**Background**

We supply flying kits to a large maker of school and hobby models, who reopens our price every year. They want a small four-rotor aircraft, a 260 mm quadcopter, for pupils and beginners to build and fly outdoors. The same structural parts will also be sold alone, as a frame kit for people who have their own electronics. Expected volume is 20,000 a year.

**Goals**

- It hovers for at least 8 minutes with a 100 g camera and has at least three times the thrust that it needs to hover.
- The camera, up to 25 mm high, sits at the front.
- A beginner builds it with hand tools and without soldering. A propeller can't be fitted to the wrong motor, and no supply plug can be reversed.
- Propellers and battery are changed without tools.
- What breaks first in a bad landing is cheap and can be replaced on its own.

**Constraints**

- Wheelbase: 260 mm, measured diagonally between the motor mounts.
- Standing height: 110 mm at most, with the propellers in any position, to suit the storage case.
- Free height above the ground, under everything but the landing points: 12 mm at least.
- Flying mass without camera: 520 g at most.
- Landing: 45 N upward at one landing point, or 30 N sideways when it catches. The parts will be damp from grass.
- Motors fasten with M3 screws on a cross of 16 × 19 mm.
- The battery is the customer's 11.1 V, 1500 mAh pack, 35 × 72 × 22 mm and 120 g, with an XT60 connector.
- Frame-kit buyers fit their own boards, with hole diagonals from 60 to 73 mm.
- Cost aim: 4 euros for the structural parts and their screws, tooling apart, with room to come down each year.

## Design

**Lift inside a 260 mm square**

I start with the weight. If I can hold the aircraft to about 450 g, it flies at 550 g with the camera, or 5.4 N. The camera sits 50 mm ahead of the middle and moves the balance point forward by 100 × 50 / 550 = 9 mm. The front rotors then carry 55% of the weight, about 1.5 N each.

With a 260 mm wheelbase, neighbouring hubs stand about 179 mm apart. A 7 inch propeller, 178 mm across, leaves 1 mm between the discs, so it is out. A 5 inch one fits easily, but hover power rises roughly as the diameter falls, about 20% here, and flight time can't spare that. I take the 6 inch class, 150 mm as drawn, with 3 inches of pitch. It leaves 29 mm between discs.

That size suits a 2206 outrunner of 2300 rpm per volt with the propeller directly on its bell. I estimate 5.4 N per rotor at 11.1 V, for 14 A and 0.054 N m. The motor gives 0.050 N m continuously (12 A) and 0.066 N m at its 16 A peak, so full throttle is for bursts. Hover without the camera needs about 0.011 N m. A gearbox would add parts and solve nothing. Two 3 × 7 × 3 mm bearings carry each rotor, and its pull goes through a circlip and shim into the lower bearing's inner ring.

**One body, and legs that may break**

The usual body for such an aircraft is cut plate with spacers, or separate arms bolted to a middle. The second lets a broken arm be replaced. But every joint adds screws and labour, and cut plate costs much the same at the twenty-thousandth piece as at the first. The 4 euro aim decides it: bay, arms, motor pads and trays become one moulding in PA6-GF30, from a two-plate mould without slides. The price I pay is that a broken arm costs a whole frame.

The mould asks for upright openings with draft. The arms rise by 7 degrees and the rotor axes lean inward with them, which costs under 1% of lift. The motor screws therefore lean in upright slots. Over the 4 mm pad they shift 0.5 mm, so the slots are about 3.7 mm wide at the top for a 3 mm screw.

Each arm is 20 mm wide, with two rails, a lengthwise rib and three rib crosses. A solid arm would be heavier, and at 9 mm thick it would cool slowly and sink. On a full battery a rotor pulls 6.6 N, 76 mm from the arm's root, or 0.50 N m. The rails alone, 1.5 mm thick at the top and 9.1 mm deep, have 2 × 1.5 × 9.1² / 6 = 41 mm³, which gives 12 MPa at the root. I allow 66 MPa for this nylon when damp. A 45 N landing loads the root harder: at the foot, 71 mm out, it gives 3.2 N m, or 77 MPa on the rails alone.

Legs moulded onto the frame would make the mould deep and turn every broken leg into a broken frame. I make them separate, all four from one mould. Each has a flange under the pad that shares the four motor screws, so it needs none of its own. Its hollow spigot passes the pad and enters the motor's 7 mm bore, lining up both; a key lets it seat one way only. The drawback is that changing a leg loosens its motor.

The battery could ride on top, but the cover would then have to hold it, and the pack would block the vents. I strap it under the bay's floor on a rubber mat. Mat, pack and doubled strap take about 26 mm, so a floor 40 mm above ground leaves 14 mm free. The height limit would allow more, but a longer leg is a longer lever for the 30 N knock.

Two trays extend from the bay, 136 mm from tip to tip. The front one carries the camera and has a window; the rear one is perforated and takes the battery lead's tie. The front propellers pass about 30 mm above the camera tray's outer corners.

The cover is a second simple moulding, again without slides, held by four 2.2 mm tapping screws.

**Propellers that fit one way**

Two rotors turn each way. The studs are M5, right-hand on the anticlockwise rotors and left-hand on the clockwise ones. Drag tightens each propeller, and one of the wrong hand doesn't screw on. The blades are PA6-GF30, moulded over a closed brass nut that seats metal on metal. Spun on by hand to 0.4 N m, six times the motor's peak torque, they also hold against braking.

**Sixty amps and no soldering iron**

Four motors on a fresh pack would draw 66 A through a connector good for 60 A in bursts. A power board, 55 mm square with heavy copper, measures the current, and the flight controller holds the total to 58 A. That is 14.5 A each, so the limit bites only on a fresh pack. I leave the motor supply unfused, because a blown fuse would drop the aircraft.

The power board is screwed to four slotted mounts in the bay, which also take holes on diagonals up to 73 mm. The flight controller, 36 mm square on the common 30.5 mm pattern, stands above it on rubber standoffs. Both are reflowed four-layer FR4 boards.

A 20 A speed controller is taped into a channel under each arm. Motor leads come down through the pad's inner opening and plug into it. Its supply pair has one bullet plug and one socket, so it can't be reversed. These 3.2 mm bullets pass through 5 mm holes in the floor, and signal leads come up the side slots beside the strap. We solder the leads and fit their plugs on the bench; the builder only plugs in.

**Order of building**

Motor, leg and four screws come first, with the frame upside down and thread locker on the threads. Then come speed controllers, strap, power board, plugs and ties, flight controller, signal plugs and cover. Mat and battery follow, and propellers go on last, after the motors have been tested without them. Four screws open the bay for service.

**Against the brief**

- Wheelbase: met, 260 mm at the pads.
- Height: met, about 95 mm at a blade's outer tip, which stands higher than the hub.
- Free height: met, 14 mm under the strap.
- Mass: about 450 g by estimate; to be tested by weighing.
- Thrust: 4 × 5.4 N against 5.4 N is about four times the weight; to be tested.
- Hover: 6 A without the camera becomes about 8.1 A with it. Using 80% of the pack gives 1.2 Ah / 8.1 A = 8.9 minutes; to be tested.
- Camera: 25 mm height met, with the blades about 30 mm above the tray. Its 100 g is within the rotors' reach, with the forward balance noted above.
- Board diagonals, motor cross and battery: met. The mounts' slots run from 60 to 73 mm, the leg's holes stand 16 and 19 mm apart, and the strap is drawn round the 35 × 72 × 22 mm pack.
- No soldering, handed propellers, unreversible supply plugs, tool-free propeller and battery changes: met.
- Landing, 45 N: not shown, with 77 MPa on the arm's rails against 66. Before release I must work out the leg and the arm's whole section, ribs included, and thicken the rails if that still fails; then to be tested.
- Side knock, 30 N: to be tested. With a 5 mm blade I estimate 57 MPa in the leg's struts but about 75 MPa in one window corner, above my 66 MPa. The blade is therefore 15% thicker, 5.75 mm at the top and 4.4 mm at the foot, which brings that corner to 75 / 1.15² = 57 MPa and the struts to 57 / 1.15² = 43 MPa. It is thinner only beside the heads of the motor screws and along its top edge, where the motor leads pass. Tests of damp legs must show that they stand the knock and still break before an arm.
- Replaceable weak piece: the leg is meant to go first; to be tested. A 1 m fall onto concrete also brings an arm near its breaking strength, so I have to compare the breaking loads of both and strengthen the arm if it isn't the stronger.
- Cost: not costed; material, moulding time and screws must be priced against the 4 euros before release. The one-piece frame, the moulds without slides for frame and cover, the single leg mould and the shared screws serve it.

design.py (build123d, millimetres) builds the pieces and their assembly, and ends with product, the parts list, where each made piece names the folder of its shop programs. Its other words: bodies: what moves as one, the first standing still; joins: how the copies of a body hold; joints: a tree, each at 0 in the pose drawn; flexible: thin and springy; cables: drawn only; order: each copy with the way it comes from, and how far; show: about six seconds of the product at work; in_place: wound, tied or threaded where it sits; yearly: how many are made in a year; spec: the ratings, loads, sizes and flows of such a product; drives: what moves each axis; tools: tool points with their payload; balances: it walks, flies, swims or balances. Part 1 of 2:

FILE: design.py
"""260 mm quadcopter. The kit is the one-piece frame, its cover, four legs and their screws; drives and electrics complete it."""

import math
from functools import cache

from build123d import *


# ---- Layout. Along an arm, u runs outward from the middle of the bay and v across.
WHEELBASE = 260
CLEARANCE = 40  # floor to the underside of the bay
LEAN = 7  # the arms rise, and the rotor axes lean inward, by this angle
DRAFT = 1
ROOT_R, LEAD_IN = 0.5, 0.3  # radius in inside corners, chamfer at holes and spigots
ARMS = {"front right": 45, "front left": 135, "rear left": 225, "rear right": 315}
SPIN = {"front right": 1, "front left": -1, "rear left": 1, "rear right": -1}  # 1 is anticlockwise from above
RISE = math.tan(math.radians(LEAN))
SIN, COS = math.sin(math.radians(LEAN)), math.cos(math.radians(LEAN))
DIAGONAL = math.sqrt(2)
FAR = 200  # beyond any edge of the frame
UP = (Align.CENTER, Align.CENTER, Align.MIN)
DOWN = (Align.CENTER, Align.CENTER, Align.MAX)

# ---- Frame: bay
BAY, BAY_H, BAY_R, FLOOR = 58, 12.5, 1, 2
RIM, RIM_SLOPE = 1.7, 17
WAIST = 32.4  # middle of the bay to the outside of a curved wall
SLOT_L, SLOT_IN = 20, 25.2  # floor slots along the four walls
LEAD_HOLE, LEAD_HOLE_AT = 5, (21, 27.4)  # one on each side of a board mount; a bullet plug passes it
MOUNT_DIAGONALS, MOUNT_W, MOUNT_H = (60, 73), 5.8, 7.5
MOUNT_SLOT, MOUNT_PILOT, MOUNT_FLOOR = 2.1, 2.5, 1  # for ST2.9 screws
BRIDGE_L, BRIDGE_GAP, BRIDGE_BAR, BRIDGE_H, BRIDGE_SLOT, BRIDGE_END = 28, 2.7, 2.3, 3, 22.5, 38  # lengths at the waist, and the slant of the ends
GROOVE_AT, GROOVE_ARC, GROOVE_DEEP = 27, 2.8, 0.4  # across the shoulders, in degrees from the middle of a curved wall
COVER_SCREW_U, COVER_PILOT, COVER_PILOT_DEEP = 46, 1.8, 6
SEAT_DEEP, SEAT = 1, [(42.8, -3.3), (50.5, -2), (50.5, 2), (42.8, 3.3)]  # recess for a foot of the cover
ROOT_POCKET, ROOT_DEEP = [(11, 30.6), (11, 32), (17, 33.5), (24.5, 37.4)], 8.5  # one wing of the coring from below
COVER_BOSS, COVER_BOSS_CORE = 4.8, (2.2, 4.2)

# ---- Frame: arms
ARM_W, RAIL, RIB, SPINE = 20.2, 1.6, 1.2, 1.6
RIDGE_W = 6.4  # flat of the crowned top
CROSSES = (54, 75.5, 97)
CELL_R = 0.8
CROWN_END_U, CROWN_END, NECK_U = 100, 2.3, 113
NECK_DIP, NECK_R = 2, 6
RAMP_U = 105  # the rails start to run up to the pad
CHANNEL_U, CHANNEL_W, CHANNEL_H, ARM_FLOOR = 56, 16, 2.7, 1.6  # room for the speed controller
BOSS_D, BOSS_HOLE, BOSS_DEEP = 5, 2.6, 6

# ---- Frame: motor pads, for M3 on a cross of 16 x 19
PAD_D, PAD_T, PAD_Z, PAD_HOLE = 34.2, 4, 18.5, 7.6
PAD_SLOT, PAD_SLOT_FROM, PAD_OPEN = 3.8, 5.3, 14.2  # 3.55 under the pad: the screws lean in the upright slots
PAD_SPOKE, PAD_WINDOW_R = 8, (4.5, 2.2)
KEY, KEY_X, KEY_PLAY = (6, 2.4, 1.2), 5.5, 0.2  # the leg's key, and its way under the outer side of the pad

# ---- Frame: trays
TRAY_T, TRAY_FROM, TRAY_TIP, TRAY_RISE, TRAY_R = 2.5, 33, 68, 4.5, 4
TRAY_ROOT, TRAY_TIP_W = (30, 39.5), 37.6
TRAY_HOLE, TRAY_PITCH, TRAY_ROW = 5.2, 7.2, 37.6
REAR_HOLES = [(0.5, 2.5), (0, 1, 2), (0.5, 2.5), (0, 1, 2), (0.5,)]  # row by row, in pitches from the middle
FRONT_HOLES = [(2.5,), (2,), (2.5,), (2,)]
REAR_CORNER, FRONT_CORNER = (15, 63, 5.2), (17, 62.4, 4.6)  # x, y, diameter
TRAY_OVAL, TRAY_OVAL_X = (4.2, 2.4), 20.3
TRAY_SCREW, TRAY_SCREW_AT = 2.2, (21, 43.5)
WINDOW, WINDOW_Y, WINDOW_R, WINDOW_PIN, WINDOW_PINS = (13.6, 24), 50, 1.2, 1.5, 28.4
SLIT, SLIT_X = (4.2, 1.3), 12.2

# ---- Cover
COVER_H, COVER_WALL, COVER_R = 12.5, 1.8, 4
COVER_BASE, COVER_BASE_H, COVER_EAVES, COVER_TOP = (60.4, 68), 3, 57.2, (28.6, 34)
COVER_ROOM, COVER_CEILING = (54.8, 64.6), (27.4, 32.6)
COVER_FOOT_D, COVER_FOOT_T, COVER_SPIGOT, COVER_HOLE = 7, 2, 4.6, 2.6
COVER_END = [(12, 16), (26, 33), (26, 40)]  # half of an open end
COVER_WINDOW = [(16.5, 12), (26.2, 23.5)]  # half of a side window
COVER_VENTS = [[(1.4, 13), (1.4, -4.5), (11.8, 13)], [(-12, 13), (-12, -6), (-1.2, 13)]]  # each twice, turned about the middle

# ---- Leg, from the middle of the pad's underside: x outward, z along the rotor axis
LEG_T, FOOT_T = 5.75, 4.4  # the blade thins toward its foot
LEG_TOP, HEAD_ROOM = (5, 5), 6.3  # thickness and slope at its top edge, clear of the motor leads; grooves beside the heads of the motor screws
FOOT_X, FOOT_R = -12, 2.8
LEG_OUTER, LEG_INNER = [(15.8, -3.2), (8.7, -28)], [(-15.6, -3), (-9.8, -24)]  # upper end and middle of each curved edge
LEG_WINDOW = [(-9.4, -4.2), (12, -4.2), (4.6, -13.2), (-6.2, -19)]  # corners, with the middle of the curved side
LEG_SLIT = [(10.2, -11.6), (3, -18), (-6, -22.2), (-7.2, -44.5), (3.8, -29)]
FLANGE_T, FLANGE_R, FLANGE_DRAFT, FLANGE_ROOT = 2.9, 3.5, 0.6, (-5.8, 7)  # under all four motor screws
LEG_SPIGOT, LEG_SPIGOT_H, SPIGOT_CORE, M3_CLEAR = 6.7, PAD_T + 1, (3.8, 6), 3.3  # the spigot passes the pad and enters the motor's 7 mm bore

# ---- Self-tightening propeller, class 6 x 3 inch, from its seat on the bell
HUB_D, HUB_H, HUB_WAIST, BLADE_EDGE = 10.5, 12.5, 2.8, 0.7
HUB_LIFT = 0.3  # the nut stands proud of the nylon and seats metal on metal
BLADE = [  # radius, leading edge, trailing edge, height of the leading edge, blade angle, camber
    (3, -3.6, 3.8, 3.3, 9, 1.6), (7.5, -4.4, 6.5, 4, 17, 1.7), (12, -5.7, 10, 4.4, 20, 1.6), (17, -6.7, 12.6, 4.5, 20, 1.5),
    (23, -6.7, 11.9, 4.6, 19.5, 1.4), (31, -6.1, 10.3, 4.6, 18.5, 1.2), (41, -5.4, 8.6, 4.6, 16, 1), (52, -4.6, 6.8, 4.6, 13, 0.8),
    (63, -3.9, 5.2, 4.6, 11, 0.6), (71, -3.3, 4, 4.5, 9.6, 0.5), (75, -2.5, 2.9, 4.4, 9, 0.4)]
NUT_D, NUT_H, NUT_GROOVE, NUT_FLUTES = 7, 10, (6.2, 4.5, 6), 10  # closed M5 insert in the hub; the groove's diameter, from and to
NUT_MOUTH, NUT_THREAD, NUT_BORE = 0.8, 8.3, 9.2  # depths; the thread runs on 1.3 past the stud

# ---- Motor, class 2206, from its mounting face
BELL_D, BELL_FROM, BELL_TAPER, BELL_TOP_D, BELL_TOP, PROP_SEAT, PROP_SEAT_D = 27, 4.8, 18, 18, 21.7, 22.5, 11
BASE_D, BASE_H, SPOKE_W, TUBE_D = 25.6, 4, 5.6, 9
MOTOR_CROSS = {45: 19, 135: 16}  # direction from the arm: spacing of two M3 holes
STATOR_D, STATOR_Z, STATOR_H, TEETH, TOOTH_W, COIL_END = 22, 8, 6, 12, 2.2, 1.7
AIR_GAP, MAGNET_T, MAGNETS = 0.25, 1.4, 14
SHAFT_D, STUD_D, STUD_PITCH, STUD_L = 3, 5, 0.8, 7
BEARING_D, BEARING_W, BEARING_Z, INNER_RING_D = 7, 3, (2.6, 12.5), 4.3  # size 683
CLIP_GROOVE, CLIP_D, CLIP_T, SHIM_T = 2.3, 6, 0.6, 0.4

# ---- Electrics
TAPE_T, BOARD_T, BOARD_R, BOARD_HOLE = 0.8, 1.6, 3, 3.2
ESC, ESC_X, ESC_TAPE = (27, 12.5, 5), -53, (24, 11)
BULLET_D, BULLET_PIN, BULLET_NOSE, BULLET_CUP, BULLET_SOCKET = 3.2, 2, 6, 5, 11  # 2 mm bullet connectors in their sleeves
PHASE_PITCH, PHASE_OUT = 4.2, 3  # the three sockets in the speed controller's end
SUPPLY_PITCH, SUPPLY_TAIL = 4, 4  # its two supply leads
POWER_BOARD, POWER_NOTCH = 55, (22, 3.5)
ESC_PAD, ESC_PAD_HOLE = (15.5, 25), 1.6
BATTERY_PADS, BATTERY_PAD_HOLE = {"plus": (-7.5, -19.5), "minus": (7.5, -19.5)}, 3
BATTERY_LEAD, SUPPLY_LEAD, PHASE_LEAD, SIGNAL_LEAD = 3.2, 2.2, 1.5, 1.2  # 14, 18 and 20 AWG, and a twisted pair
TIE_W, TIE_T, TIE_HEAD = 2.5, 1, (5, 4.7, 3.6)
FLIGHT_BOARD, FLIGHT_PATTERN = 36, 30.5  # the usual 30.5 mm stack
STANDOFF_D, STANDOFF_H, STANDOFF_STUD, STANDOFF_THREAD = 6.6, 7, 5, 4
SOCKET_DEEP, SOCKET_H, PLUG_OUT = 4.25, 2.9, 2  # JST SH, side entry
SOCKET_PITCH, FLIGHT_SOCKET, POWER_SOCKET = 8.3, 17.3, 20  # mouths, from the middle of the boards
RECEIVER, RECEIVER_TAPE, RECEIVER_Y = (12, 21.5, 3.4), (11, 20), 2  # under the flight controller
BATTERY, BATTERY_R, BATTERY_MAT, MAT_SQUEEZE = (35, 72, 22), 2, (30, 44, 2), 0.2
STRAP_W, STRAP_T, BUCKLE, BUCKLE_AT = 16, 1, (8, 21, 2.4), 9  # the buckle lies so far down the strap from the slot
XT60, XT60_PITCH, XT60_PIN, XT60_NOSE, XT60_AT = (15.6, 16, 8.1), 7.2, 3.5, 8, (-24, -65.4, 24)
PLUG_TIGHT = 0.03
BALANCE_PLUG, BALANCE_AT = (12.3, 7.5, 4.1), (11, -48, 33)  # JST XH, four poles
WASHER_D, WASHER_T = 7, 0.5

MOTOR_U = WHEELBASE / 2
PAD_U = MOTOR_U + PAD_T / 2 * SIN  # where the rotor axis passes the middle of the pad
WALL_CENTRE = (WAIST - ARM_W / 2) / (1 - 1 / DIAGONAL)  # a curved wall touches the edges of two arms
WALL_R = WALL_CENTRE - WAIST
KNEE_U = WALL_CENTRE / DIAGONAL  # there the arm starts to rise
ARM_H = PAD_Z - (MOTOR_U - KNEE_U) * RISE
FRAME_H = PAD_Z + 3
TRAY_ROW_PITCH = TRAY_PITCH * math.sin(math.radians(60))
FOOT_Z = -(CLEARANCE + PAD_Z - PAD_T * COS - FOOT_R + FOOT_X * SIN) / COS  # the foot stands on the floor
CLIP_Z = BEARING_Z[0] - SHIM_T - CLIP_T
CHANNEL_Z = (CHANNEL_H - ARM_H) * COS  # along the rotor axis, from the pad
POWER_PATTERN = MOUNT_DIAGONALS[0] / DIAGONAL  # its screws stand in the inner ends of the slots
POWER_Z = CLEARANCE + MOUNT_H
FLIGHT_Z = POWER_Z + BOARD_T + STANDOFF_H
BATTERY_TOP = CLEARANCE - BATTERY_MAT[2] + MAT_SQUEEZE
RECEIVER_Z = FLIGHT_Z - TAPE_T - RECEIVER[2]
BULLET_PAIR = BULLET_CUP + BULLET_SOCKET
PHASE_X, PHASE_Z = ESC_X + ESC[0] / 2 + PHASE_OUT, CHANNEL_Z - TAPE_T - ESC[2] / 2  # the mouths of the sockets, from the pad
SUPPLY_X, SUPPLY_Z = ESC_X - ESC[0] / 2 - SUPPLY_TAIL, -ARM_H * COS - BULLET_D / 2  # the outer ends of the supply's bullets, which lie against the arm


def deck(u):
    """Height of the plane of the pad and of the rails' upper edges."""
    return PAD_Z + (u - MOTOR_U) * RISE


def arm_plane(above):
    """A plane that rises with the arm, so far above the deck."""
    return Plane((MOTOR_U, 0, PAD_Z + above), (COS, 0, SIN), (-SIN, 0, COS))


def rounded(points, radius):
    with BuildSketch() as outline:
        Polygon(*points, align=None)
        fillet(outline.vertices(), radius)
    return outline.sketch


def post(sketch, bottom, height, angle=DRAFT):
    """Stands on its outline and narrows upward."""
    with BuildPart() as solid:
        extrude(sketch, amount=height, dir=(0, 0, 1))
        draft([face for face in solid.faces() if face.bounding_box().size.Z > height / 2], Plane.XY, angle)
    return solid.part.moved(Pos(0, 0, bottom))


def plug(sketch, top, depth):
    """Hangs from its outline and narrows downward."""
    return post(sketch, 0, depth).mirror(Plane.XY.offset(top / 2))


def plugs(sketch, top, depth):
    return [plug(face, top, depth) for face in sketch.faces()]


def eased(tool, end):
    """A pocket's tool with the edge of its floor rounded; end is 0 for its lowest face and -1 for its highest."""
    with BuildPart() as solid:
        add(tool)
        fillet(solid.faces().filter_by(lambda face: abs(face.normal_at().Z) > 0.9).sort_by(Axis.Z)[end].edges(), ROOT_R)
    return solid.part


def lead_in(d, top):
    """The chamfer at the mouth of a hole."""
    return Cone(d / 2 - LEAD_IN, d / 2 + LEAD_IN, 2 * LEAD_IN, align=DOWN, mode=Mode.PRIVATE).moved(Pos(0, 0, top))


def across(profile, width):
    """A side profile (u, z), drawn out to that width."""
    with BuildPart() as solid:
        with BuildSketch(Plane.XZ):
            Polygon(*profile, align=None)
        extrude(amount=width / 2, both=True)
    return solid.part


def disc(d):
    with BuildSketch() as outline:
        Circle(d / 2)
    return outline.sketch


def on_arms(shape):
    return [shape.moved(Rot(0, 0, angle)) for angle in ARMS.values()]


def both_sides(shape, plane=Plane.XZ):
    return [shape, shape.mirror(plane)]


@cache
def below_frame():
    """All that lies under the frame's stepped underside."""
    pad_under = PAD_T / COS
    arm = across([(0, -FAR), (FAR, -FAR), (FAR, deck(FAR) - pad_under), (NECK_U, deck(NECK_U) - pad_under), (RAMP_U, deck(RAMP_U) - ARM_H), (KNEE_U, 0), (0, 0)], 2 * FAR)
    tray = across([(0, -FAR), (FAR, -FAR), (FAR, (FAR - TRAY_FROM) * math.tan(math.radians(TRAY_RISE))), (TRAY_FROM, 0), (0, 0)], FAR)
    with BuildPart() as below:
        add(on_arms(arm))
        add(both_sides(tray.moved(Rot(0, 0, 90))))
    return below.part


def shoulder(middle=0, arc=90, deeper=0):
    """What is taken off above the sloping shoulder of the curved wall on +y, over an arc of it."""
    slope, low, high = (ARM_W - RIDGE_W) / 2, ARM_H - deeper, BAY_H - deeper
    outward = Vector(0, -1).rotate(Axis.Z, middle - arc / 2)
    with BuildPart() as cut:
        with BuildSketch(Plane((0, WALL_CENTRE, 0), outward, outward.rotate(Axis.Z, -90))):
            Polygon((WALL_R - 5, low), (WALL_R, low), (WALL_R + slope, high), (WALL_R + slope, FRAME_H + 5), (WALL_R - 5, FRAME_H + 5), align=None)
        revolve(axis=Axis((0, WALL_CENTRE, 0), (0, 0, 1)), revolution_arc=arc)
    return cut.part


def above_arm():
    """What is taken off above an arm: the line of its ridge and the two slopes of its crown."""
    top = FRAME_H + 5
    ridge = across([(0, BAY_H), (KNEE_U, BAY_H), (CROWN_END_U, deck(CROWN_END_U) + CROWN_END), (NECK_U, deck(NECK_U)), (FAR * 0.8, deck(FAR * 0.8)), (FAR * 0.8, top), (0, top)], 2 * BAY / DIAGONAL)
    with BuildPart() as slope:
        with BuildSketch(Plane.YZ.offset(KNEE_U)):
            Polygon((RIDGE_W / 2, BAY_H), (ARM_W / 2, ARM_H), (ARM_W, ARM_H), (ARM_W, top), (RIDGE_W / 2, top), align=None)
        extrude(amount=(NECK_U - KNEE_U) / COS, dir=(COS, 0, SIN))
    return [ridge, *both_sides(slope.part)]


def neck_cell(edge, end):
    """The cell between the last cross and the pad, on the +v side."""
    start = CROSSES[-1] + RIB / DIAGONAL
    return rounded([(start + SPINE / 2, SPINE / 2), (end, SPINE / 2), (end, edge), (start + edge, edge)], CELL_R)


def arm_cells():
    """The cells between rails, crossed ribs and spine, on both sides of an arm."""
    edge, half = ARM_W / 2 - RAIL, RIB / DIAGONAL
    ceiling, floor = arm_plane(CHANNEL_H - ARM_H), arm_plane(CHANNEL_H + ARM_FLOOR - ARM_H)
    cells = []
    for u, bottom in zip(CROSSES, (Plane.XY.offset(-1), floor, ceiling)):
        triangle = rounded([(u, half + 0.3), (u + edge - half, edge), (u - edge + half, edge)], CELL_R)
        cell = plug(triangle, deck(u) + 5, BAY_H + 5).split(bottom)
        cells.append(eased(cell, 0) if bottom is floor else cell)
    for inner, outer in zip(CROSSES, CROSSES[1:]):
        trapezium = rounded([(inner + half + SPINE / 2, SPINE / 2), (outer - half - SPINE / 2, SPINE / 2), (outer - half - edge, edge), (inner + half + edge, edge)], CELL_R)
        cells.append(eased(plug(trapezium, deck(outer) + 4, BAY_H + 2).split(floor), 0))
    dip = Plane((NECK_U, 0, deck(NECK_U)), z_dir=(-RISE - NECK_DIP / (NECK_U - CROWN_END_U), 0, 1))
    cells.append(plug(neck_cell(edge, NECK_U + 2), deck(NECK_U) + 2, 8).split(dip))
    return [side for cell in cells for side in both_sides(cell)]


def pad_openings():
    nose, corner = PAD_WINDOW_R
    with BuildSketch() as window:
        Circle(PAD_OPEN - corner)
        with Locations(((PAD_SPOKE + 2 * corner + PAD_D) / DIAGONAL, 0)):
            Rectangle(PAD_D, PAD_D, rotation=45, mode=Mode.INTERSECT)
        fillet(window.vertices().sort_by(Axis.X)[0], nose - corner)
        offset(amount=corner)
    with BuildSketch() as openings:
        Circle(PAD_HOLE / 2)
        with PolarLocations((PAD_SLOT_FROM + PAD_OPEN) / 2, 4, 45):
            SlotOverall(PAD_OPEN - PAD_SLOT_FROM, PAD_SLOT)
        with PolarLocations(0, 4):
            add(window.sketch)
    return [opening.moved(Pos(PAD_U, 0)) for opening in plugs(openings.sketch, FRAME_H, PAD_T + 6)]


@cache
def under_pockets():
    """Coring from below: the roots, the channel under each arm, the necks and the keyways"""
    near, far = ROOT_POCKET[0][1], ROOT_POCKET[-1][1]
    with BuildSketch() as root:
        Polygon((near, near), *ROOT_POCKET, (far, far), *[(y, x) for x, y in ROOT_POCKET[::-1]], align=None)
        with PolarLocations(COVER_SCREW_U, 1, 45):
            Circle(COVER_BOSS / 2, mode=Mode.SUBTRACT)
            Rectangle(2 * COVER_BOSS, RAIL, align=(Align.MAX, Align.CENTER), mode=Mode.SUBTRACT)  # ties the boss to the bay's corner
        fillet([corner for corner in root.vertices() if min(corner.X, corner.Y) < near - 1 or max(corner.X, corner.Y) > far - 1], 0.6)
    roots = [post(root.sketch, -1, ROOT_DEEP + 1).moved(Rot(0, 0, 90 * k)) for k in range(4)]
    bosses = on_arms(post(disc(COVER_BOSS_CORE[0]), -1, COVER_BOSS_CORE[1] + 1).moved(Pos(COVER_SCREW_U, 0)))
    edge = CHANNEL_W / 2  # the channel starts in a point, between the ribs of the first cross
    channel = rounded([(CHANNEL_U, 0), (CHANNEL_U + edge, -edge), (NECK_U, -edge), (NECK_U, edge), (CHANNEL_U + edge, edge)], 1)
    channel = post(channel, 0, BAY_H).split(arm_plane(CHANNEL_H - ARM_H), Keep.BOTTOM)
    neck = post(neck_cell(CHANNEL_W / 2 - 0.7, NECK_U + 2), deck(CROSSES[-1]) - ARM_H, BAY_H).split(arm_plane(-PAD_T / COS), Keep.BOTTOM)
    keyway = post(oblong(KEY[0] + 1, KEY[1] + KEY_PLAY), PAD_Z - PAD_T, PAD_T).moved(Pos(PAD_U + KEY_X, 0)).split(arm_plane(KEY[2] + KEY_PLAY - PAD_T / COS), Keep.BOTTOM)
    return roots + bosses + on_arms(channel), [pocket for shape in (*both_sides(neck), keyway) for pocket in on_arms(shape)]


def tray(front):
    """A tray on +y: with the window, or perforated all over."""
    rows = [TRAY_ROW + k * TRAY_ROW_PITCH for k in range(5)]
    x, y, d = FRONT_CORNER if front else REAR_CORNER
    with BuildSketch() as outline:
        Polygon((BAY / 2, BAY / 2), TRAY_ROOT, (TRAY_TIP_W / 2, TRAY_TIP), (-TRAY_TIP_W / 2, TRAY_TIP), (-TRAY_ROOT[0], TRAY_ROOT[1]), (-BAY / 2, BAY / 2), align=None)
        fillet(outline.vertices().group_by(Axis.Y)[-1], TRAY_R)
    with BuildSketch() as holes:
        with Locations(*sorted({(side * n * TRAY_PITCH, row) for row, places in zip(rows, FRONT_HOLES if front else REAR_HOLES) for n in places for side in (1, -1)})):
            Circle(TRAY_HOLE / 2)
        for side in (1, -1):
            with Locations((side * x, y)):
                Circle(d / 2)
            with Locations((side * TRAY_OVAL_X, rows[3])):
                SlotOverall(*TRAY_OVAL, rotation=90)
            with Locations((side * TRAY_SCREW_AT[0], TRAY_SCREW_AT[1])):
                Circle(TRAY_SCREW / 2)
        if front:
            with Locations((0, WINDOW_Y)):
                RectangleRounded(*WINDOW, WINDOW_R)
                with GridLocations(0, WINDOW_PINS, 1, 2):
                    Circle(WINDOW_PIN / 2)
            with Locations((0, rows[2])), GridLocations(2 * SLIT_X, 2 * TRAY_ROW_PITCH, 2, 3):
                SlotOverall(*SLIT, rotation=90)
    with BuildPart() as plate:
        add(post(outline.sketch, 0, 6))
        add(plugs(holes.sketch, 6, 7), mode=Mode.SUBTRACT)
        split(bisect_by=Plane((0, TRAY_FROM, TRAY_T), z_dir=(0, -math.tan(math.radians(TRAY_RISE)), 1)), keep=Keep.BOTTOM)
    return plate.part


def bridge_outline(length, reach):
    """Starts within the wall on +x, follows it so far out, and ends on a slant."""
    slant = math.tan(math.radians(BRIDGE_END))
    with BuildSketch() as outline:
        Polygon(*[(WAIST + out, side * (length / 2 - out * slant)) for out, side in ((-1, -1), (9, -1), (9, 1), (-1, 1))], align=None)
        with Locations((WALL_CENTRE, 0)):
            Circle(WALL_R - reach, mode=Mode.SUBTRACT)
        fillet(outline.vertices().group_by(Axis.X)[-1], reach / 2)
    return outline.sketch


def bridge():
    """The strap bridge on +x, which follows the curved wall."""
    with BuildPart() as bar:
        add(post(bridge_outline(BRIDGE_L, BRIDGE_GAP + BRIDGE_BAR), 0, BRIDGE_H))
        add(plug(bridge_outline(BRIDGE_SLOT, BRIDGE_GAP), BRIDGE_H + 1, BRIDGE_H + 2), mode=Mode.SUBTRACT)
    return bar.part


@cache
def make_frame():
    with BuildSketch() as plan:
        Rectangle(2 * KNEE_U, 2 * KNEE_U, rotation=45)
        with PolarLocations(WALL_CENTRE, 4):
            Circle(WALL_R, mode=Mode.SUBTRACT)
        with PolarLocations((KNEE_U + PAD_U) / 2, 4, 45):
            Rectangle(PAD_U - KNEE_U, ARM_W)
        with PolarLocations(PAD_U, 4, 45):
            Circle(PAD_D / 2)
        fillet([corner for corner in plan.vertices() if RAMP_U < math.hypot(corner.X, corner.Y) < MOTOR_U], NECK_R)
    with BuildSketch() as rim:
        spread = (BAY_H - ARM_H + 1) * math.tan(math.radians(RIM_SLOPE))
        RectangleRounded(BAY + 2 * (RIM + spread), BAY + 2 * (RIM + spread), BAY_R + RIM + spread)
    with BuildSketch() as bay:
        RectangleRounded(BAY, BAY, BAY_R)
    with BuildSketch() as floor_holes:
        with PolarLocations(SLOT_IN + 3, 4):
            RectangleRounded(6, SLOT_L, 1.8)
        with Locations(*[(a * x, b * y) for x, y in (LEAD_HOLE_AT, LEAD_HOLE_AT[::-1]) for a in (1, -1) for b in (1, -1)]):
            Circle(LEAD_HOLE / 2)
    inner, outer = (d / 2 for d in MOUNT_DIAGONALS)
    with BuildSketch() as mount:
        SlotCenterPoint(((inner + outer + 3) / 2, 0), (inner, 0), MOUNT_W)
    with BuildSketch() as mount_slot:
        SlotCenterPoint(((inner + outer) / 2, 0), (inner, 0), MOUNT_SLOT)
        with Locations((inner, 0)):
            Circle(MOUNT_PILOT / 2)
    room = plug(bay.sketch, BAY_H, BAY_H + 1)
    boss_top = deck(CROSSES[1]) + 4
    pilot_mouth = lead_in(COVER_PILOT, BAY_H - SEAT_DEEP)
    grooves = both_sides(shoulder(GROOVE_AT, GROOVE_ARC, GROOVE_DEEP), Plane.YZ)
    with BuildPart() as frame:
        # body, arms and pads
        add(post(plan.sketch, 0, FRAME_H))
        add([tray(True), tray(False).moved(Rot(0, 0, 180)), *both_sides(bridge(), Plane.YZ)])
        # lattice
        add([cell for shape in arm_cells() for cell in on_arms(shape)], mode=Mode.SUBTRACT)
        add(on_arms(post(disc(BOSS_D + 0.4), deck(CROSSES[1]) - ARM_H + CHANNEL_H + 0.8, BAY_H).moved(Pos(CROSSES[1], 0))))
        # crowned top, shoulders and rim
        for shape in above_arm():
            add(on_arms(shape), mode=Mode.SUBTRACT)
        with PolarLocations(0, 4):
            add(shoulder(), mode=Mode.SUBTRACT)
            add(grooves, mode=Mode.SUBTRACT)
        add(post(rim.sketch, ARM_H - 1, BAY_H - ARM_H + 1, RIM_SLOPE))
        # bay, floor openings and board mounts
        add(eased(room.split(Plane.XY.offset(FLOOR)), 0), mode=Mode.SUBTRACT)
        add([room & hole for hole in plugs(floor_holes.sketch, FLOOR + 1, FLOOR + 2)], mode=Mode.SUBTRACT)
        add(on_arms(post(mount.sketch, 0, MOUNT_H)))
        add(on_arms(plug(mount_slot.sketch, MOUNT_H, MOUNT_H - MOUNT_FLOOR)), mode=Mode.SUBTRACT)
        # cover seats, boss holes and motor pads
        add(on_arms(plug(rounded(SEAT, 0.8), BAY_H, SEAT_DEEP)), mode=Mode.SUBTRACT)
        with PolarLocations(COVER_SCREW_U, 4, 45):
            add(plug(disc(COVER_PILOT), BAY_H - SEAT_DEEP, COVER_PILOT_DEEP), mode=Mode.SUBTRACT)
            add(pilot_mouth, mode=Mode.SUBTRACT)
        add(on_arms(plug(disc(BOSS_HOLE), boss_top, BOSS_DEEP + 1).moved(Pos(CROSSES[1], 0))), mode=Mode.SUBTRACT)
        add([opening for shape in pad_openings() for opening in on_arms(shape)], mode=Mode.SUBTRACT)
        # underside
        add(below_frame(), mode=Mode.SUBTRACT)
        for pockets in under_pockets():
            add(pockets, mode=Mode.SUBTRACT)
    return frame.part


def frustum(bottom, low, top, high):
    with BuildPart() as solid:
        for size, z in ((bottom, low), (top, high)):
            with BuildSketch(Plane.XY.offset(z)):
                Rectangle(*size)
        loft(ruled=True)
    return solid.part


def oblong(x, y):
    with BuildSketch() as outline:
        Rectangle(x, y)
    return outline.sketch


@cache
def cover_room():
    """The hollow under the cover."""
    spread = 2 * (COVER_WALL + 1) * math.tan(math.radians(DRAFT))
    with BuildPart() as room:
        add(frustum(COVER_ROOM, COVER_WALL, COVER_CEILING, COVER_H - COVER_WALL))
        fillet(room.edges().group_by(Axis.Z)[-1].filter_by(Axis.Y), COVER_R - COVER_WALL)
        add(frustum([size + spread for size in COVER_ROOM], -1, COVER_ROOM, COVER_WALL))
        fillet(room.edges().filter_by(Axis.Y).filter_by_position(Axis.Z, COVER_WALL - 0.1, COVER_WALL + 0.1), 2 * ROOT_R)
    return room.part


@cache
def make_cover():
    with BuildSketch() as foot:
        SlotCenterPoint((COVER_SCREW_U - 1.5, 0), (COVER_SCREW_U, 0), COVER_FOOT_D)
    end = rounded(COVER_END + [(-x, y) for x, y in COVER_END[::-1]], 1.5)
    window = rounded(COVER_WINDOW + [(x, -y) for x, y in COVER_WINDOW[::-1]], 1.5)
    openings = [plug(outline, COVER_H + 1, COVER_H + 2) for outline in (end, window, *(rounded(vent, 1.4) for vent in COVER_VENTS))]
    with BuildPart() as cover:
        add(post(oblong(*COVER_BASE), 0, COVER_BASE_H))
        add(frustum((COVER_EAVES, COVER_BASE[1] - 1), COVER_BASE_H, COVER_TOP, COVER_H))
        fillet(cover.edges().group_by(Axis.Z)[-1].filter_by(Axis.Y), COVER_R)
        add(on_arms(post(foot.sketch, 0, COVER_FOOT_T)))
        add(cover_room(), mode=Mode.SUBTRACT)
        with PolarLocations(0, 2):
            add(openings, mode=Mode.SUBTRACT)
        with PolarLocations(COVER_SCREW_U, 4, 45):
            add(plug(disc(COVER_SPIGOT), 0, SEAT_DEEP))
            add(plug(disc(COVER_HOLE + 0.1), COVER_FOOT_T, COVER_FOOT_T + SEAT_DEEP), mode=Mode.SUBTRACT)
            add(plug(disc(COVER_SPIGOT), COVER_FOOT_T + 2, 2), mode=Mode.SUBTRACT)  # room for the screw's head
        chamfer([edge for edge in cover.edges().group_by(Axis.Z)[0] if edge.radius > COVER_HOLE * 0.75], LEAD_IN)
    return cover.part


def motor_holes():
    """The four holes of the motor's cross; the first two lie on +y."""
    return [tuple(Vector(side * spacing / 2, 0).rotate(Axis.Z, direction))[:2] for side in (1, -1) for direction, spacing in MOTOR_CROSS.items()]


def flange_under(y):
    """Height of the drafted underside of the leg's flange."""
    return -FLANGE_T - (motor_holes()[0][1] - abs(y)) * math.tan(math.radians(FLANGE_DRAFT))


def leg_pins():
    """The four screw holes and the coring of the spigot."""
    holes = [plug(disc(M3_CLEAR + 0.1), 0, FLANGE_T + 1).moved(Pos(x, y)) for x, y in motor_holes()]
    return [*holes, plug(disc(SPIGOT_CORE[0]), LEG_SPIGOT_H, SPIGOT_CORE[1])]


@cache
def make_leg():
    with BuildSketch() as side:
        with BuildLine():
            heel, toe = (Vector(FOOT_X, FOOT_Z) + Vector(FOOT_R, 0).rotate(Axis.Z, angle) for angle in (-42, 160))
            ThreePointArc(*LEG_OUTER, heel)
            ThreePointArc(heel, (FOOT_X, FOOT_Z - FOOT_R), toe)
            ThreePointArc(toe, *LEG_INNER[::-1])
            Polyline(LEG_INNER[0], (LEG_INNER[0][0], 0), (LEG_OUTER[0][0], 0), LEG_OUTER[0])
        make_face()
    with BuildSketch() as window:
        with BuildLine():
            Polyline(LEG_WINDOW[3], *LEG_WINDOW[:2])
            ThreePointArc(*LEG_WINDOW[1:])
        make_face()
        fillet(window.vertices(), 1.5)
    with BuildSketch() as slit:
        with BuildLine():
            ThreePointArc(*LEG_SLIT[:3])
            Line(*LEG_SLIT[2:4])
            ThreePointArc(*LEG_SLIT[3:], LEG_SLIT[0])
        make_face()
        fillet(slit.vertices(), 0.7)
    with BuildPart() as half:
        add(post(side.sketch, 0, LEG_T / 2))
        add([post(opening.sketch, 0, LEG_T, -DRAFT) for opening in (window, slit)], mode=Mode.SUBTRACT)
        split(bisect_by=Plane((0, 0, LEG_T / 2), z_dir=(0, (LEG_T - FOOT_T) / 2 / FOOT_Z, 1)), keep=Keep.BOTTOM)
        split(bisect_by=Plane((0, 0, LEG_TOP[0] / 2), z_dir=(0, math.tan(math.radians(LEG_TOP[1])), 1)), keep=Keep.BOTTOM)
    with BuildSketch() as flange_plan:
        Polygon(*[(x, 0) for x in FLANGE_ROOT], *motor_holes()[:2], align=None)
        offset(amount=FLANGE_R)
        split(bisect_by=Plane((0, 1, 0), z_dir=(0, 1, 0)))
    with BuildPart() as flange:
        extrude(flange_plan.sketch, amount=2 * FLANGE_T, dir=(0, 0, -1))
        split(bisect_by=Plane((0, 0, flange_under(0)), z_dir=(0, -math.tan(math.radians(FLANGE_DRAFT)), 1)))
    with BuildPart() as spigot:
        add(post(disc(LEG_SPIGOT), 0, LEG_SPIGOT_H, DRAFT / 2))
        chamfer(spigot.edges().group_by(Axis.Z)[-1], LEAD_IN)
    with BuildPart() as key:
        add(post(oblong(*KEY[:2]), 0, KEY[2]).moved(Pos(KEY_X, 0)))
        chamfer(key.edges().group_by(Axis.Z)[-1], LEAD_IN)
    with BuildPart() as leg:
        add(both_sides(half.part.moved(Rot(90, 0, 0))))
        with Locations(*motor_holes()):  # before the flange, which stays whole
            Cylinder(HEAD_ROOM / 2, 4 * FLANGE_T, mode=Mode.SUBTRACT)
        with PolarLocations(0, 2):
            add(flange.part)
        add(spigot.part)  # centres leg and motor on the pad
        add(key.part)  # the leg seats one way round only
        add(leg_pins(), mode=Mode.SUBTRACT)
    return leg.part


def chord_height(station, y):
    """Height of a blade's chord line, so far across it."""
    _, lead, _, height, angle, _ = station
    return height - (y - lead) * math.tan(math.radians(angle))


def blade_section(station):
    """A flat-bottomed section with a short land at both edges."""
    _, lead, trail, _, _, camber = station
    def point(share, lift):
        y = lead + share * (trail - lead)
        return y, chord_height(station, y) + lift
    with BuildSketch() as section:
        with BuildLine():
            Spline(*[point(share, BLADE_EDGE / 2 + full * camber) for share, full in ((0, 0), (0.12, 0.62), (0.35, 1), (0.7, 0.62), (1, 0))])
            Polyline(point(1, BLADE_EDGE / 2), point(1, -BLADE_EDGE / 2), point(0, -BLADE_EDGE / 2), point(0, BLADE_EDGE / 2))
        make_face()
    return section.sketch


@cache
def make_clockwise_propeller():
    with BuildPart() as blade:
        loft([Plane.YZ.offset(station[0]) * blade_section(station) for station in BLADE])
    with BuildPart() as propeller:
        with BuildSketch(Plane.XZ):
            taper, dome = math.tan(math.radians(DRAFT)), HUB_H - HUB_D / 2
            radius = HUB_D / 2 - (dome - HUB_WAIST) * taper
            with BuildLine():
                Polyline((0, HUB_H), (0, HUB_LIFT), (HUB_D / 2 - (HUB_WAIST - HUB_LIFT) * taper, HUB_LIFT), (HUB_D / 2, HUB_WAIST), (radius, dome))
                TangentArc((radius, dome), (0, HUB_H), tangent=(-taper, 1))
            make_face()
        revolve(axis=Axis.Z)
        with PolarLocations(0, 2, 90):
            add(blade.part)
        add(nut_outside(), mode=Mode.SUBTRACT)
    return propeller.part


@cache
def make_anticlockwise_propeller():
    with BuildPart() as propeller:
        add(make_clockwise_propeller().mirror(Plane.YZ))
    return propeller.part


def turned(profile):
    """A round part from its half section (radius, z)."""
    with BuildPart() as solid:
        with BuildSketch(Plane.XZ):
            Polygon(*profile, align=None)
        revolve(axis=Axis.Z)
    return solid.part


def ring(bore, outside, bottom, top):
    return turned([(bore / 2, bottom), (outside / 2, bottom), (outside / 2, top), (bore / 2, top)])


@cache
def nut_outside():
    """Its flutes carry the torque into the nylon, and its groove the thrust."""
    outer, (groove, low, high) = NUT_D / 2, NUT_GROOVE
    with BuildPart() as outside:
        add(turned([(0, 0), (outer, 0), (outer, low), (groove / 2, low), (groove / 2, high), (outer, high), (outer, NUT_H - 0.8), (outer - 0.8, NUT_H), (0, NUT_H)]))
        with Locations((0, 0, 1.5)), PolarLocations(outer + 0.5, NUT_FLUTES):
            Cylinder(0.8, NUT_H, align=UP, mode=Mode.SUBTRACT)
    return outside.part


def make_propeller_nut():
    major, minor = STUD_D / 2, (STUD_D - STUD_PITCH) / 2
    with BuildPart() as nut:
        add(nut_outside())
        add(turned([(0, 0), (major + LEAD_IN, 0), (major, NUT_MOUTH), (major, NUT_THREAD), (minor, NUT_THREAD), (minor, NUT_BORE), (0, NUT_BORE)]), mode=Mode.SUBTRACT)
    return nut.part


def make_motor_base():
    top = BEARING_Z[1] + BEARING_W
    with BuildPart() as base:
        with BuildSketch():
            for direction in MOTOR_CROSS:
                Rectangle(BASE_D, SPOKE_W, rotation=direction)
            Circle(BASE_D / 2 - 0.4, mode=Mode.INTERSECT)
            Circle(TUBE_D / 2 + 1)
        extrude(amount=BASE_H)
        add(ring(BASE_D - 2, BASE_D, BASE_H - 0.8, BASE_H + 0.3))
        Cylinder(TUBE_D / 2 + 0.5, STATOR_Z, align=UP)  # shoulder for the stator
        Cylinder(TUBE_D / 2, top, align=UP)
        Cylinder(BEARING_D / 2 - 0.6, top, align=UP, mode=Mode.SUBTRACT)
        Cylinder(BEARING_D / 2, BEARING_Z[0] + BEARING_W, align=UP, mode=Mode.SUBTRACT)
        Cone(BEARING_D / 2 + LEAD_IN, BEARING_D / 2, LEAD_IN, align=UP, mode=Mode.SUBTRACT)
        with Locations((0, 0, top)):
            Cylinder(BEARING_D / 2, BEARING_W, align=DOWN, mode=Mode.SUBTRACT)
        with Locations(*motor_holes()):
            Cylinder(1.5, BASE_H, align=UP, mode=Mode.SUBTRACT)
    return base.part


@cache
def make_motor_stator():
    with BuildPart() as stator:
        with BuildSketch(Plane.XY.offset(STATOR_Z)):
            Circle(STATOR_D / 2)
            Circle(STATOR_D / 2 - 0.8, mode=Mode.SUBTRACT)
            with PolarLocations(STATOR_D / 2, TEETH):
                Rectangle(3, 1.2, mode=Mode.SUBTRACT)
            with PolarLocations(STATOR_D / 2 - 3, TEETH, 180 / TEETH):
                Rectangle(5.2, TOOTH_W)
            Circle(TUBE_D / 2 + 1.3)
            Circle(TUBE_D / 2, mode=Mode.SUBTRACT)
        extrude(amount=STATOR_H)
    return stator.part


def make_motor_winding():
    with BuildPart() as coil:
        for radius, width in ((TUBE_D / 2 + 1.6, 2.9), (STATOR_D / 2 - 1.2, 4.7)):
            with BuildSketch(Plane.YZ.offset(radius)), Locations((0, STATOR_Z + STATOR_H / 2)):
                RectangleRounded(width, STATOR_H + 2 * COIL_END, 1.2)
        loft(ruled=True)
    with BuildPart() as winding:
        with PolarLocations(0, TEETH, 180 / TEETH):
            add(coil.part)
        add(ring(TUBE_D + 2.4, TUBE_D + 4.6, STATOR_Z - COIL_END + 0.3, STATOR_Z - 0.4))  # wires from coil to coil
        add(make_motor_stator(), mode=Mode.SUBTRACT)
    return winding.part


def make_motor_bell():
    """With the propeller's seat and its M5 stud."""
    inside, seat, tip = STATOR_D / 2 + AIR_GAP + MAGNET_T, BEARING_Z[1] + BEARING_W, PROP_SEAT + STUD_L
    with BuildPart() as bell:
        add(turned([(SHAFT_D / 2, seat), (INNER_RING_D / 2, seat), (INNER_RING_D / 2, seat + 1), (4.5, seat + 1), (4.5, BELL_TOP - 1.6), (BELL_TOP_D / 2 - 0.6, BELL_TOP - 1.6), (inside - 1.2, BELL_TAPER - 0.4), (inside - 1.2, BELL_TAPER - 1.5),
                    (inside, BELL_TAPER - 1.5), (inside, BELL_TAPER), (BELL_D / 2, BELL_TAPER), (BELL_TOP_D / 2, BELL_TOP), (PROP_SEAT_D / 2, BELL_TOP), (PROP_SEAT_D / 2, PROP_SEAT), (STUD_D / 2, PROP_SEAT),
                    (STUD_D / 2, tip - 0.5), (STUD_D / 2 - 0.5, tip), (0, tip), (0, BELL_TOP), (SHAFT_D / 2, BELL_TOP)]))
        with BuildSketch(Plane.XY.offset(BELL_TAPER - 2)):
            with PolarLocations(0, 6):
                SlotArc(CenterArc((0, 0), BELL_TOP_D / 2, -8, 16, mode=Mode.PRIVATE), 4.2)  # cooling windows
        extrude(amount=PROP_SEAT, mode=Mode.SUBTRACT)
    return bell.part


def make_motor_ring():
    with BuildPart() as flux_ring:
        add(ring(STATOR_D + 2 * (AIR_GAP + MAGNET_T), BELL_D, BELL_FROM, BELL_TAPER))
    return flux_ring.part


def make_motor_magnets():
    """Fourteen magnets on the comb that spaces them."""
    bore = STATOR_D + 2 * AIR_GAP
    with BuildPart() as magnets:
        add(ring(bore, bore + 2 * MAGNET_T, STATOR_Z - 0.5, STATOR_Z + STATOR_H + 1.3))
        with Locations((0, 0, STATOR_Z + STATOR_H + 0.5)), PolarLocations(bore / 2, MAGNETS):
            Box(4 * MAGNET_T, 1, 2 * STATOR_H, align=DOWN, mode=Mode.SUBTRACT)
    return magnets.part


def make_motor_shaft():
    end, shim = CLIP_Z - 0.6, CLIP_Z + CLIP_T
    with BuildPart() as shaft:
        add(turned([(0, end), (SHAFT_D / 2, end), (SHAFT_D / 2, CLIP_Z), (CLIP_GROOVE / 2, CLIP_Z), (CLIP_GROOVE / 2, shim), (SHAFT_D / 2, shim), (SHAFT_D / 2, BELL_TOP), (0, BELL_TOP)]))
    return shaft.part


def make_motor_clip():
    with BuildPart() as clip:
        add(ring(CLIP_GROOVE, CLIP_D, CLIP_Z, CLIP_Z + CLIP_T))
        Box(CLIP_D, CLIP_GROOVE - 0.4, 2 * BEARING_W, align=(Align.MIN, Align.CENTER, Align.CENTER), mode=Mode.SUBTRACT)
    return clip.part


def make_motor_shim():
    """Passes the thrust from the circlip to the inner ring alone."""
    with BuildPart() as shim:
        add(ring(SHAFT_D, INNER_RING_D, CLIP_Z + CLIP_T, BEARING_Z[0]))
    return shim.part


def make_bearing_outer():
    """Outer ring with its two shields."""
    with BuildPart() as outer:
        add(ring(BEARING_D - 1.2, BEARING_D, 0, BEARING_W))
        for z in (0.15, BEARING_W - 0.35):
            add(ring(SHAFT_D + 1.5, BEARING_D - 1, z, z + 0.2))
    return outer.part


def make_bearing_inner():
    """Inner ring with its balls."""
    with BuildPart() as inner:
        add(ring(SHAFT_D, INNER_RING_D, 0, BEARING_W))
        with Locations((0, 0, BEARING_W / 2)), PolarLocations((BEARING_D - 1.2) / 2 - 0.53, 8):
            Sphere(0.5)
    return inner.part


def slab(x, y, height, radius=1):
    with BuildPart() as solid:
        with BuildSketch():
            RectangleRounded(x, y, radius)
        extrude(amount=height)
    return solid.part


def make_bullet_plug():
    """Its shoulder is at the origin, and its sprung pin points to +z."""
    pin = (BULLET_PIN + PLUG_TIGHT) / 2
    with BuildPart() as bullet:
        add(turned([(0, -BULLET_CUP), (BULLET_D / 2, -BULLET_CUP), (BULLET_D / 2, 0), (pin, 0), (pin, BULLET_NOSE - 0.5), (pin - 0.5, BULLET_NOSE), (0, BULLET_NOSE)]))
    return bullet.part


def make_bullet_socket():
    """Its mouth is at the origin and faces -z."""
    bore, deep = BULLET_PIN / 2, BULLET_NOSE + 0.5
    with BuildPart() as bullet:
        add(turned([(bore + LEAD_IN, 0), (BULLET_D / 2, 0), (BULLET_D / 2, BULLET_SOCKET), (0, BULLET_SOCKET), (0, deep), (bore, deep), (bore, LEAD_IN)]))
    return bullet.part


def make_speed_controller():
    """In its shrink sleeve, with a bullet socket for each phase."""
    socket = make_bullet_socket()
    with BuildPart() as controller:
        Box(*ESC, align=DOWN)
        fillet(controller.edges().filter_by(Axis.X), 1)
        with Locations(Pos(PHASE_X - ESC_X, 0, -ESC[2] / 2) * Rot(0, -90, 0)), GridLocations(0, PHASE_PITCH, 1, 3):
            Cylinder(BULLET_PIN / 2, BULLET_SOCKET - 1, align=UP, mode=Mode.SUBTRACT)
            add(socket)
    return controller.part


def make_tie(width, height):
    """A cable tie along y, shut round a bundle so wide that stands on z = 0; its head lies below."""
    with BuildPart() as tie:
        with BuildSketch(Plane.XZ), Locations((0, height / 2)):
            RectangleRounded(width + 2 * TIE_T, height + 2 * TIE_T, 1 + TIE_T)
            RectangleRounded(width, height, 1, mode=Mode.SUBTRACT)
        extrude(amount=TIE_W / 2, both=True)
        with Locations((0, 0, -TIE_T / 2)):
            Box(*TIE_HEAD, align=DOWN)
    return tie.part


def make_receiver():
    with BuildPart() as receiver:
        Box(*RECEIVER, align=UP)
        fillet(receiver.edges().filter_by(Axis.Y), 0.8)
    return receiver.part


def make_power_board():
    with BuildPart() as board:
        with BuildSketch():
            RectangleRounded(POWER_BOARD, POWER_BOARD, BOARD_R)
            with GridLocations(POWER_BOARD, 0, 2, 1):  # ways up for the signal leads
                RectangleRounded(2 * POWER_NOTCH[1], POWER_NOTCH[0], 1, mode=Mode.SUBTRACT)
            for pattern in (POWER_PATTERN, FLIGHT_PATTERN):
                with GridLocations(pattern, pattern, 2, 2):
                    Circle(BOARD_HOLE / 2, mode=Mode.SUBTRACT)
            with Locations(*[(a * x, b * y) for x, y in (ESC_PAD, ESC_PAD[::-1]) for a in (1, -1) for b in (1, -1)]):
                Circle(ESC_PAD_HOLE / 2, mode=Mode.SUBTRACT)
            with Locations(*BATTERY_PADS.values()):
                Circle(BATTERY_PAD_HOLE / 2, mode=Mode.SUBTRACT)
        extrude(amount=BOARD_T)
    return board.part


def make_flight_board():
    with BuildPart() as board:
        with BuildSketch():
            RectangleRounded(FLIGHT_BOARD, FLIGHT_BOARD, BOARD_R)
            with GridLocations(FLIGHT_PATTERN, FLIGHT_PATTERN, 2, 2):
                Circle(BOARD_HOLE / 2, mode=Mode.SUBTRACT)
        extrude(amount=BOARD_T)
    return board.part


def plug_nose(poles, tight=0):
    """The part of a JST SH plug that enters its socket; the rib is its key."""
    with BuildPart() as nose:
        with Locations((-1.5, 0, 0.7)):
            Box(3, poles + 1 + tight, 1.7 + tight, align=UP)
        with Locations((-1.5, poles / 2 + 0.25, 0.35)):
            Box(3, 0.5, 0.5, align=UP)
    return nose.part


def make_socket(poles):
    """Its mouth is at the origin and faces +x."""
    with BuildPart() as socket:
        Box(SOCKET_DEEP, poles + 2, SOCKET_H, align=(Align.MAX, Align.CENTER, Align.MIN))
        add(plug_nose(poles), mode=Mode.SUBTRACT)
    return socket.part


def make_plug(poles):
    with BuildPart() as housing:
        with Locations((PLUG_OUT / 2, 0, 0.2)):
            Box(PLUG_OUT, poles + 2, SOCKET_H - 0.3, align=UP)
        add(plug_nose(poles, PLUG_TIGHT))
    return housing.part


def xt60_outline(inset):
    """Two corners are cut off, so that it mates one way only."""
    with BuildSketch() as outline:
        Rectangle(XT60[0] - 2 * inset, XT60[2] - 2 * inset)
        chamfer(outline.vertices().group_by(Axis.X)[-1], 2.5 - inset / 2)
    return outline.sketch


def make_battery_socket():
    """XT60 on the battery's leads; it lies along +z behind the plug."""
    with BuildPart() as socket:
        extrude(Pos(0, 0, XT60[1]) * xt60_outline(0), amount=XT60[1] - XT60_NOSE)
        extrude(Pos(0, 0, XT60[1]) * xt60_outline(1), amount=-XT60_NOSE)
        with Locations((0, 0, XT60[1] - XT60_NOSE)), GridLocations(XT60_PITCH, 0, 2, 1):
            Cylinder(XT60_PIN / 2, XT60_NOSE - 1, align=UP, mode=Mode.SUBTRACT)
    return socket.part


def make_battery_plug():
    """XT60 on the power board's leads."""
    with BuildPart() as housing:
        extrude(xt60_outline(0), amount=XT60[1])
        extrude(Pos(0, 0, XT60[1]) * xt60_outline(1), amount=-XT60_NOSE, mode=Mode.SUBTRACT)
        with Locations((0, 0, XT60[1] - XT60_NOSE)), GridLocations(XT60_PITCH, 0, 2, 1):
            Cylinder(XT60_PIN / 2 + PLUG_TIGHT / 2, XT60_NOSE - 1.5, align=UP)
    return housing.part


def make_battery():
    with BuildPart() as battery:
        Box(*BATTERY, align=DOWN)
        fillet(battery.edges().filter_by(Axis.Y), BATTERY_R)
    return battery.part


def make_battery_mat():
    with BuildPart() as mat:
        with BuildSketch():
            RectangleRounded(*BATTERY_MAT[:2], BOARD_R)
        extrude(amount=BATTERY_MAT[2])
    return mat.part

def make_strap():
    """One loop over the bay's floor, through the side slots and round the battery. Its tail turns in the buckle and lies back under the battery."""
    knee = Vector(SLOT_IN + 0.1, 0)
    corner = Vector(BATTERY[0] / 2 - BATTERY_R, BATTERY_TOP - CLEARANCE - BATTERY[2] + BATTERY_R)
    reach = knee - corner
    slant = math.atan2(reach.Y, reach.X) + math.asin(BATTERY_R / reach.length)
    side = [(corner.X + BATTERY_R * math.tan(slant / 2), corner.Y - BATTERY_R), (knee.X, 0), (knee.X, FLOOR)]
    buckle = Pos(knee) * Rot(0, -math.degrees(slant), 0) * Pos(-BUCKLE_AT, 0, -STRAP_T / 2)
    with BuildSketch() as held:
        Polygon(*side, *[(-x, z) for x, z in side[::-1]], align=None)
        fillet(held.vertices().group_by(Axis.Y)[0], BATTERY_R)
    with BuildSketch() as band:
        offset(held.sketch, amount=2 * STRAP_T)
        with Locations((-corner.X, buckle.position.Z)):
            Rectangle(FAR, FAR, align=(Align.MIN, Align.MAX), mode=Mode.INTERSECT)  # the tail
        add(offset(held.sketch, amount=STRAP_T, mode=Mode.PRIVATE))
        add(held.sketch, mode=Mode.SUBTRACT)
    with BuildPart() as strap:
        extrude(Plane.XZ * band.sketch, amount=STRAP_W / 2, both=True)
        with BuildSketch(buckle):
            RectangleRounded(*BUCKLE[:2], 2)
            Rectangle(BUCKLE[0] / 2, STRAP_W + 1, mode=Mode.SUBTRACT)
        extrude(amount=BUCKLE[2] / 2, both=True)
    return strap.part


def make_button_screw(length):
    """ISO 7380 M3."""
    with BuildPart() as screw:
        with BuildSketch(Plane.XZ):
            with BuildLine():
                Polyline((1.15, 1.65), (0, 1.65), (0, -length), (1.15, -length), (1.5, 0.35 - length), (1.5, 0), (2.85, 0), (2.85, 0.25))
                RadiusArc((2.85, 0.25), (1.15, 1.65), -3)
            make_face()
        revolve(axis=Axis.Z)
        with BuildSketch(Plane.XY.offset(1.65)):
            RegularPolygon(1, 6, major_radius=False)
        extrude(amount=-1.1, mode=Mode.SUBTRACT)
    return screw.part


def make_pan_screw(d, length, head, high, tip):
    """Pan head with a cross recess; tip is the diameter and length of its point."""
    with BuildPart() as screw:
        add(turned([(0, -length), (tip[0] / 2, -length), (d / 2, tip[1] - length), (d / 2, 0), (head / 2, 0), (head / 2, high / 2), (head * 0.43, high * 0.82), (head * 0.3, high), (0, high)]))
        with BuildSketch(Plane.XY.offset(high)):
            for angle in (0, 90):
                Rectangle(head / 2, head / 8, rotation=angle)
        extrude(amount=-high * 0.6, mode=Mode.SUBTRACT)
    return screw.part


def make_nut():
    """ISO 4032 M3."""
    with BuildPart() as nut:
        with BuildSketch():
            RegularPolygon(2.75, 6, major_radius=False)
            Circle(1.5, mode=Mode.SUBTRACT)
        extrude(amount=2.4)
    return nut.part


def make_standoff():
    """Rubber, bonded between a brass stud and a tapped brass insert."""
    with BuildPart() as standoff:
        Cylinder(STANDOFF_D / 2, STANDOFF_H, align=UP)
        Cylinder(1.5, STANDOFF_STUD, align=DOWN)
        with Locations((0, 0, STANDOFF_H)):
            Cylinder(1.5, STANDOFF_THREAD, align=DOWN, mode=Mode.SUBTRACT)
    return standoff.part


# ---- Places
BODY = Pos(0, 0, CLEARANCE)
PADS = {name: Rot(0, 0, angle) * Pos(MOTOR_U, 0, CLEARANCE + PAD_Z) * Rot(0, -LEAN, 0) for name, angle in ARMS.items()}
OVER = Rot(180, 0, 0)
STACK = [Pos(x * FLIGHT_PATTERN / 2, y * FLIGHT_PATTERN / 2) for x, y in ((1, 1), (-1, 1), (-1, -1), (1, -1))]
MOUNTS = [Rot(0, 0, angle) * Pos(POWER_PATTERN / DIAGONAL, 0) for angle in ARMS.values()]
COVER_SCREWS = [Rot(0, 0, angle) * Pos(COVER_SCREW_U, 0) for angle in ARMS.values()]
FLIGHT_TOP, POWER_TOP = FLIGHT_Z + BOARD_T, POWER_Z + BOARD_T
SIGNAL_SIDES = {"front right": (1, 1), "front left": (-1, 1), "rear left": (-1, -1), "rear right": (1, -1), "receiver": (0, 1)}
SIGNAL_SOCKETS = {name: Pos(x * SOCKET_PITCH, y * FLIGHT_SOCKET, FLIGHT_TOP) * Rot(0, 0, 90 * y) for name, (x, y) in SIGNAL_SIDES.items()}
LINK_SOCKETS = [Pos(POWER_SOCKET, 0, POWER_TOP), Pos(FLIGHT_SOCKET, 0, FLIGHT_TOP)]
CONNECTOR = Location(Plane(XT60_AT, (0, -1, 0), (1, 0, 0)))  # across, under the rear tray
INWARD, OUTWARD = Rot(0, -90, 0), Rot(0, 90, 0)
PHASE_PLUGS = [Pos(PHASE_X, k * PHASE_PITCH, PHASE_Z) * INWARD for k in (1, -1, 0)]
# Plus has its socket on the board's lead and minus its plug, so the pair mates one way only.
SUPPLY_PLUGS = [Pos(SUPPLY_X - BULLET_CUP, SUPPLY_PITCH / 2, SUPPLY_Z) * INWARD, Pos(SUPPLY_X - BULLET_SOCKET, -SUPPLY_PITCH / 2, SUPPLY_Z) * OUTWARD]
ARM_TIE_Z = (CROSSES[0] - TIE_W / 2 - KNEE_U) * RISE - BULLET_D / COS  # through the open cells of the first cross, round the supply's bullets
ARM_TIE = (SUPPLY_PITCH + BULLET_D, BAY_H + TIE_W / 2 * RISE - ARM_TIE_Z)
ARM_TIES = [BODY * Rot(0, 0, angle) * Pos(CROSSES[0], 0, ARM_TIE_Z) * Rot(0, 0, 90) for angle in ARMS.values()]
TRAY_TIE = (2 * BATTERY_LEAD, TRAY_T + BATTERY_LEAD)
REAR_TRAY = BODY * Pos(0, -TRAY_FROM) * Rot(-TRAY_RISE, 0, 0)  # its underside, at the root
TRAY_TIE_Y = TRAY_FROM - TRAY_ROW - 2 * TRAY_ROW_PITCH  # through the two middle holes of the third row


def at(place, x=0, y=0, z=0):
    return (place * Pos(x, y, z)).position


def way(place, x=0, y=0, z=0):
    return list(at(place, x, y, z) - place.position)


def cable(d, colour, *corners):
    """Straight runs from corner to corner, bent round each at a little over three diameters."""
    corners = [Vector(corner) for corner in corners]
    runs = [(b - a).normalized() for a, b in zip(corners, corners[1:])]
    points = [(corners[0], runs[0])]
    for corner, before, after in zip(corners[1:], runs, runs[1:]):
        half = math.radians(before.get_angle(after)) / 2
        radius = 3.2 * d
        tangent = radius * math.tan(half)
        middle = corner + (after - before).normalized() * radius * (1 / math.cos(half) - 1)
        points += [(corner - before * tangent, before), (middle, (before + after).normalized()), (corner + after * tangent, after)]
    points.append((corners[-1], runs[-1]))
    return {"d": d, "finish": f"{colour} rubber", "through": [["frame", [round(c, 2) for c in point], [round(c, 3) for c in heading]] for point, heading in points]}


LANE = BAY / 2 - 1.3  # in the side slots, outside the strap
PLUG_AXIS = SOCKET_H / 2
LOOP, AERIAL_END = 25, 62  # where the short leads in the bay turn back, and where the aerial ends
OUTER_PHASE, MIDDLE_PHASE = [(-9.3, 2.7), (-14.4, 3.9)], [(-7.7, 1.5), (-13.3, 4.8)]  # from the motor's axis: at the coils, and beside the leg
POWER_WAY = [(32.4, 5.2, 4.6), (35.6, 3.2, -3.4)]  # u, v and height over the underside
SIGNAL_WAY = [(32, 32, -5.4), (32, 26, -5.4), (LANE, 15, -3), (LANE, 8, -3), (LANE, 8, 10), (24, 17, 14), (18, 23, 15)]  # for the front right arm
BATTERY_WAY = [(BATTERY_PADS["minus"][0], -30, 16.7), (BATTERY_LEAD / 2, -44.5, 5)]  # over the rim, and down to the tray
BATTERY_BEND, SIGNAL_DROP = 10.5, 1  # the signal lead lies so far under the axes of the two bullets


def phase_leads(name):
    """From the coils, down through the pad's inner opening on both sides of the leg, to their bullet plugs."""
    pad, end, coil = PADS[name], PHASE_X + BULLET_CUP, STATOR_Z - COIL_END
    (top_x, top_y), (x, y) = OUTER_PHASE
    outer = [[(top_x, side * top_y, coil), (x, side * y, -8.8), (-22, side * PHASE_PITCH, -8.8), (end + 3, side * PHASE_PITCH, PHASE_Z), (end, side * PHASE_PITCH, PHASE_Z)] for side in (1, -1)]
    top, (x, y) = MIDDLE_PHASE
    middle = [(*top, coil), (x, y, -10.8), (-20, y, -10.8), (end + 3, 0, PHASE_Z), (end, 0, PHASE_Z)]
    return [cable(PHASE_LEAD, "black", *[at(pad, *corner) for corner in lead]) for lead in (*outer, middle)]


def power_leads(name):
    """From the power board, down through the two holes beside a mount to the bullets, and from these to the speed controller."""
    pad, arm = PADS[name], Rot(0, 0, ARMS[name])
    u, v = sum(ESC_PAD) / DIAGONAL, (ESC_PAD[1] - ESC_PAD[0]) / DIAGONAL
    leads = []
    for colour, side in (("red", 1), ("black", -1)):
        bullet, tail, controller = (at(pad, SUPPLY_X + x, side * SUPPLY_PITCH / 2, SUPPLY_Z) for x in (-BULLET_PAIR, 0, SUPPLY_TAIL))
        leads += [cable(SUPPLY_LEAD, colour, at(arm, u, side * v, POWER_Z), *[at(BODY * arm, a, side * b, z) for a, b, z in POWER_WAY], bullet), cable(SUPPLY_LEAD, colour, tail, controller)]
    return leads


def signal_lead(name):
    """From the speed controller, through the arm's tie and up the side slot, clear of the battery, to the flight controller."""
    x, y = SIGNAL_SIDES[name]
    between = [at(PADS[name], SUPPLY_X + along, 0, SUPPLY_Z - SIGNAL_DROP) for along in (SUPPLY_TAIL, -BULLET_SOCKET)]
    return cable(SIGNAL_LEAD, "black", *between, *[at(BODY, x * a, y * b, z) for a, b, z in SIGNAL_WAY],
                 (x * SOCKET_PITCH, y * LANE, FLIGHT_TOP + PLUG_AXIS), at(SIGNAL_SOCKETS[name], PLUG_OUT, 0, PLUG_AXIS))
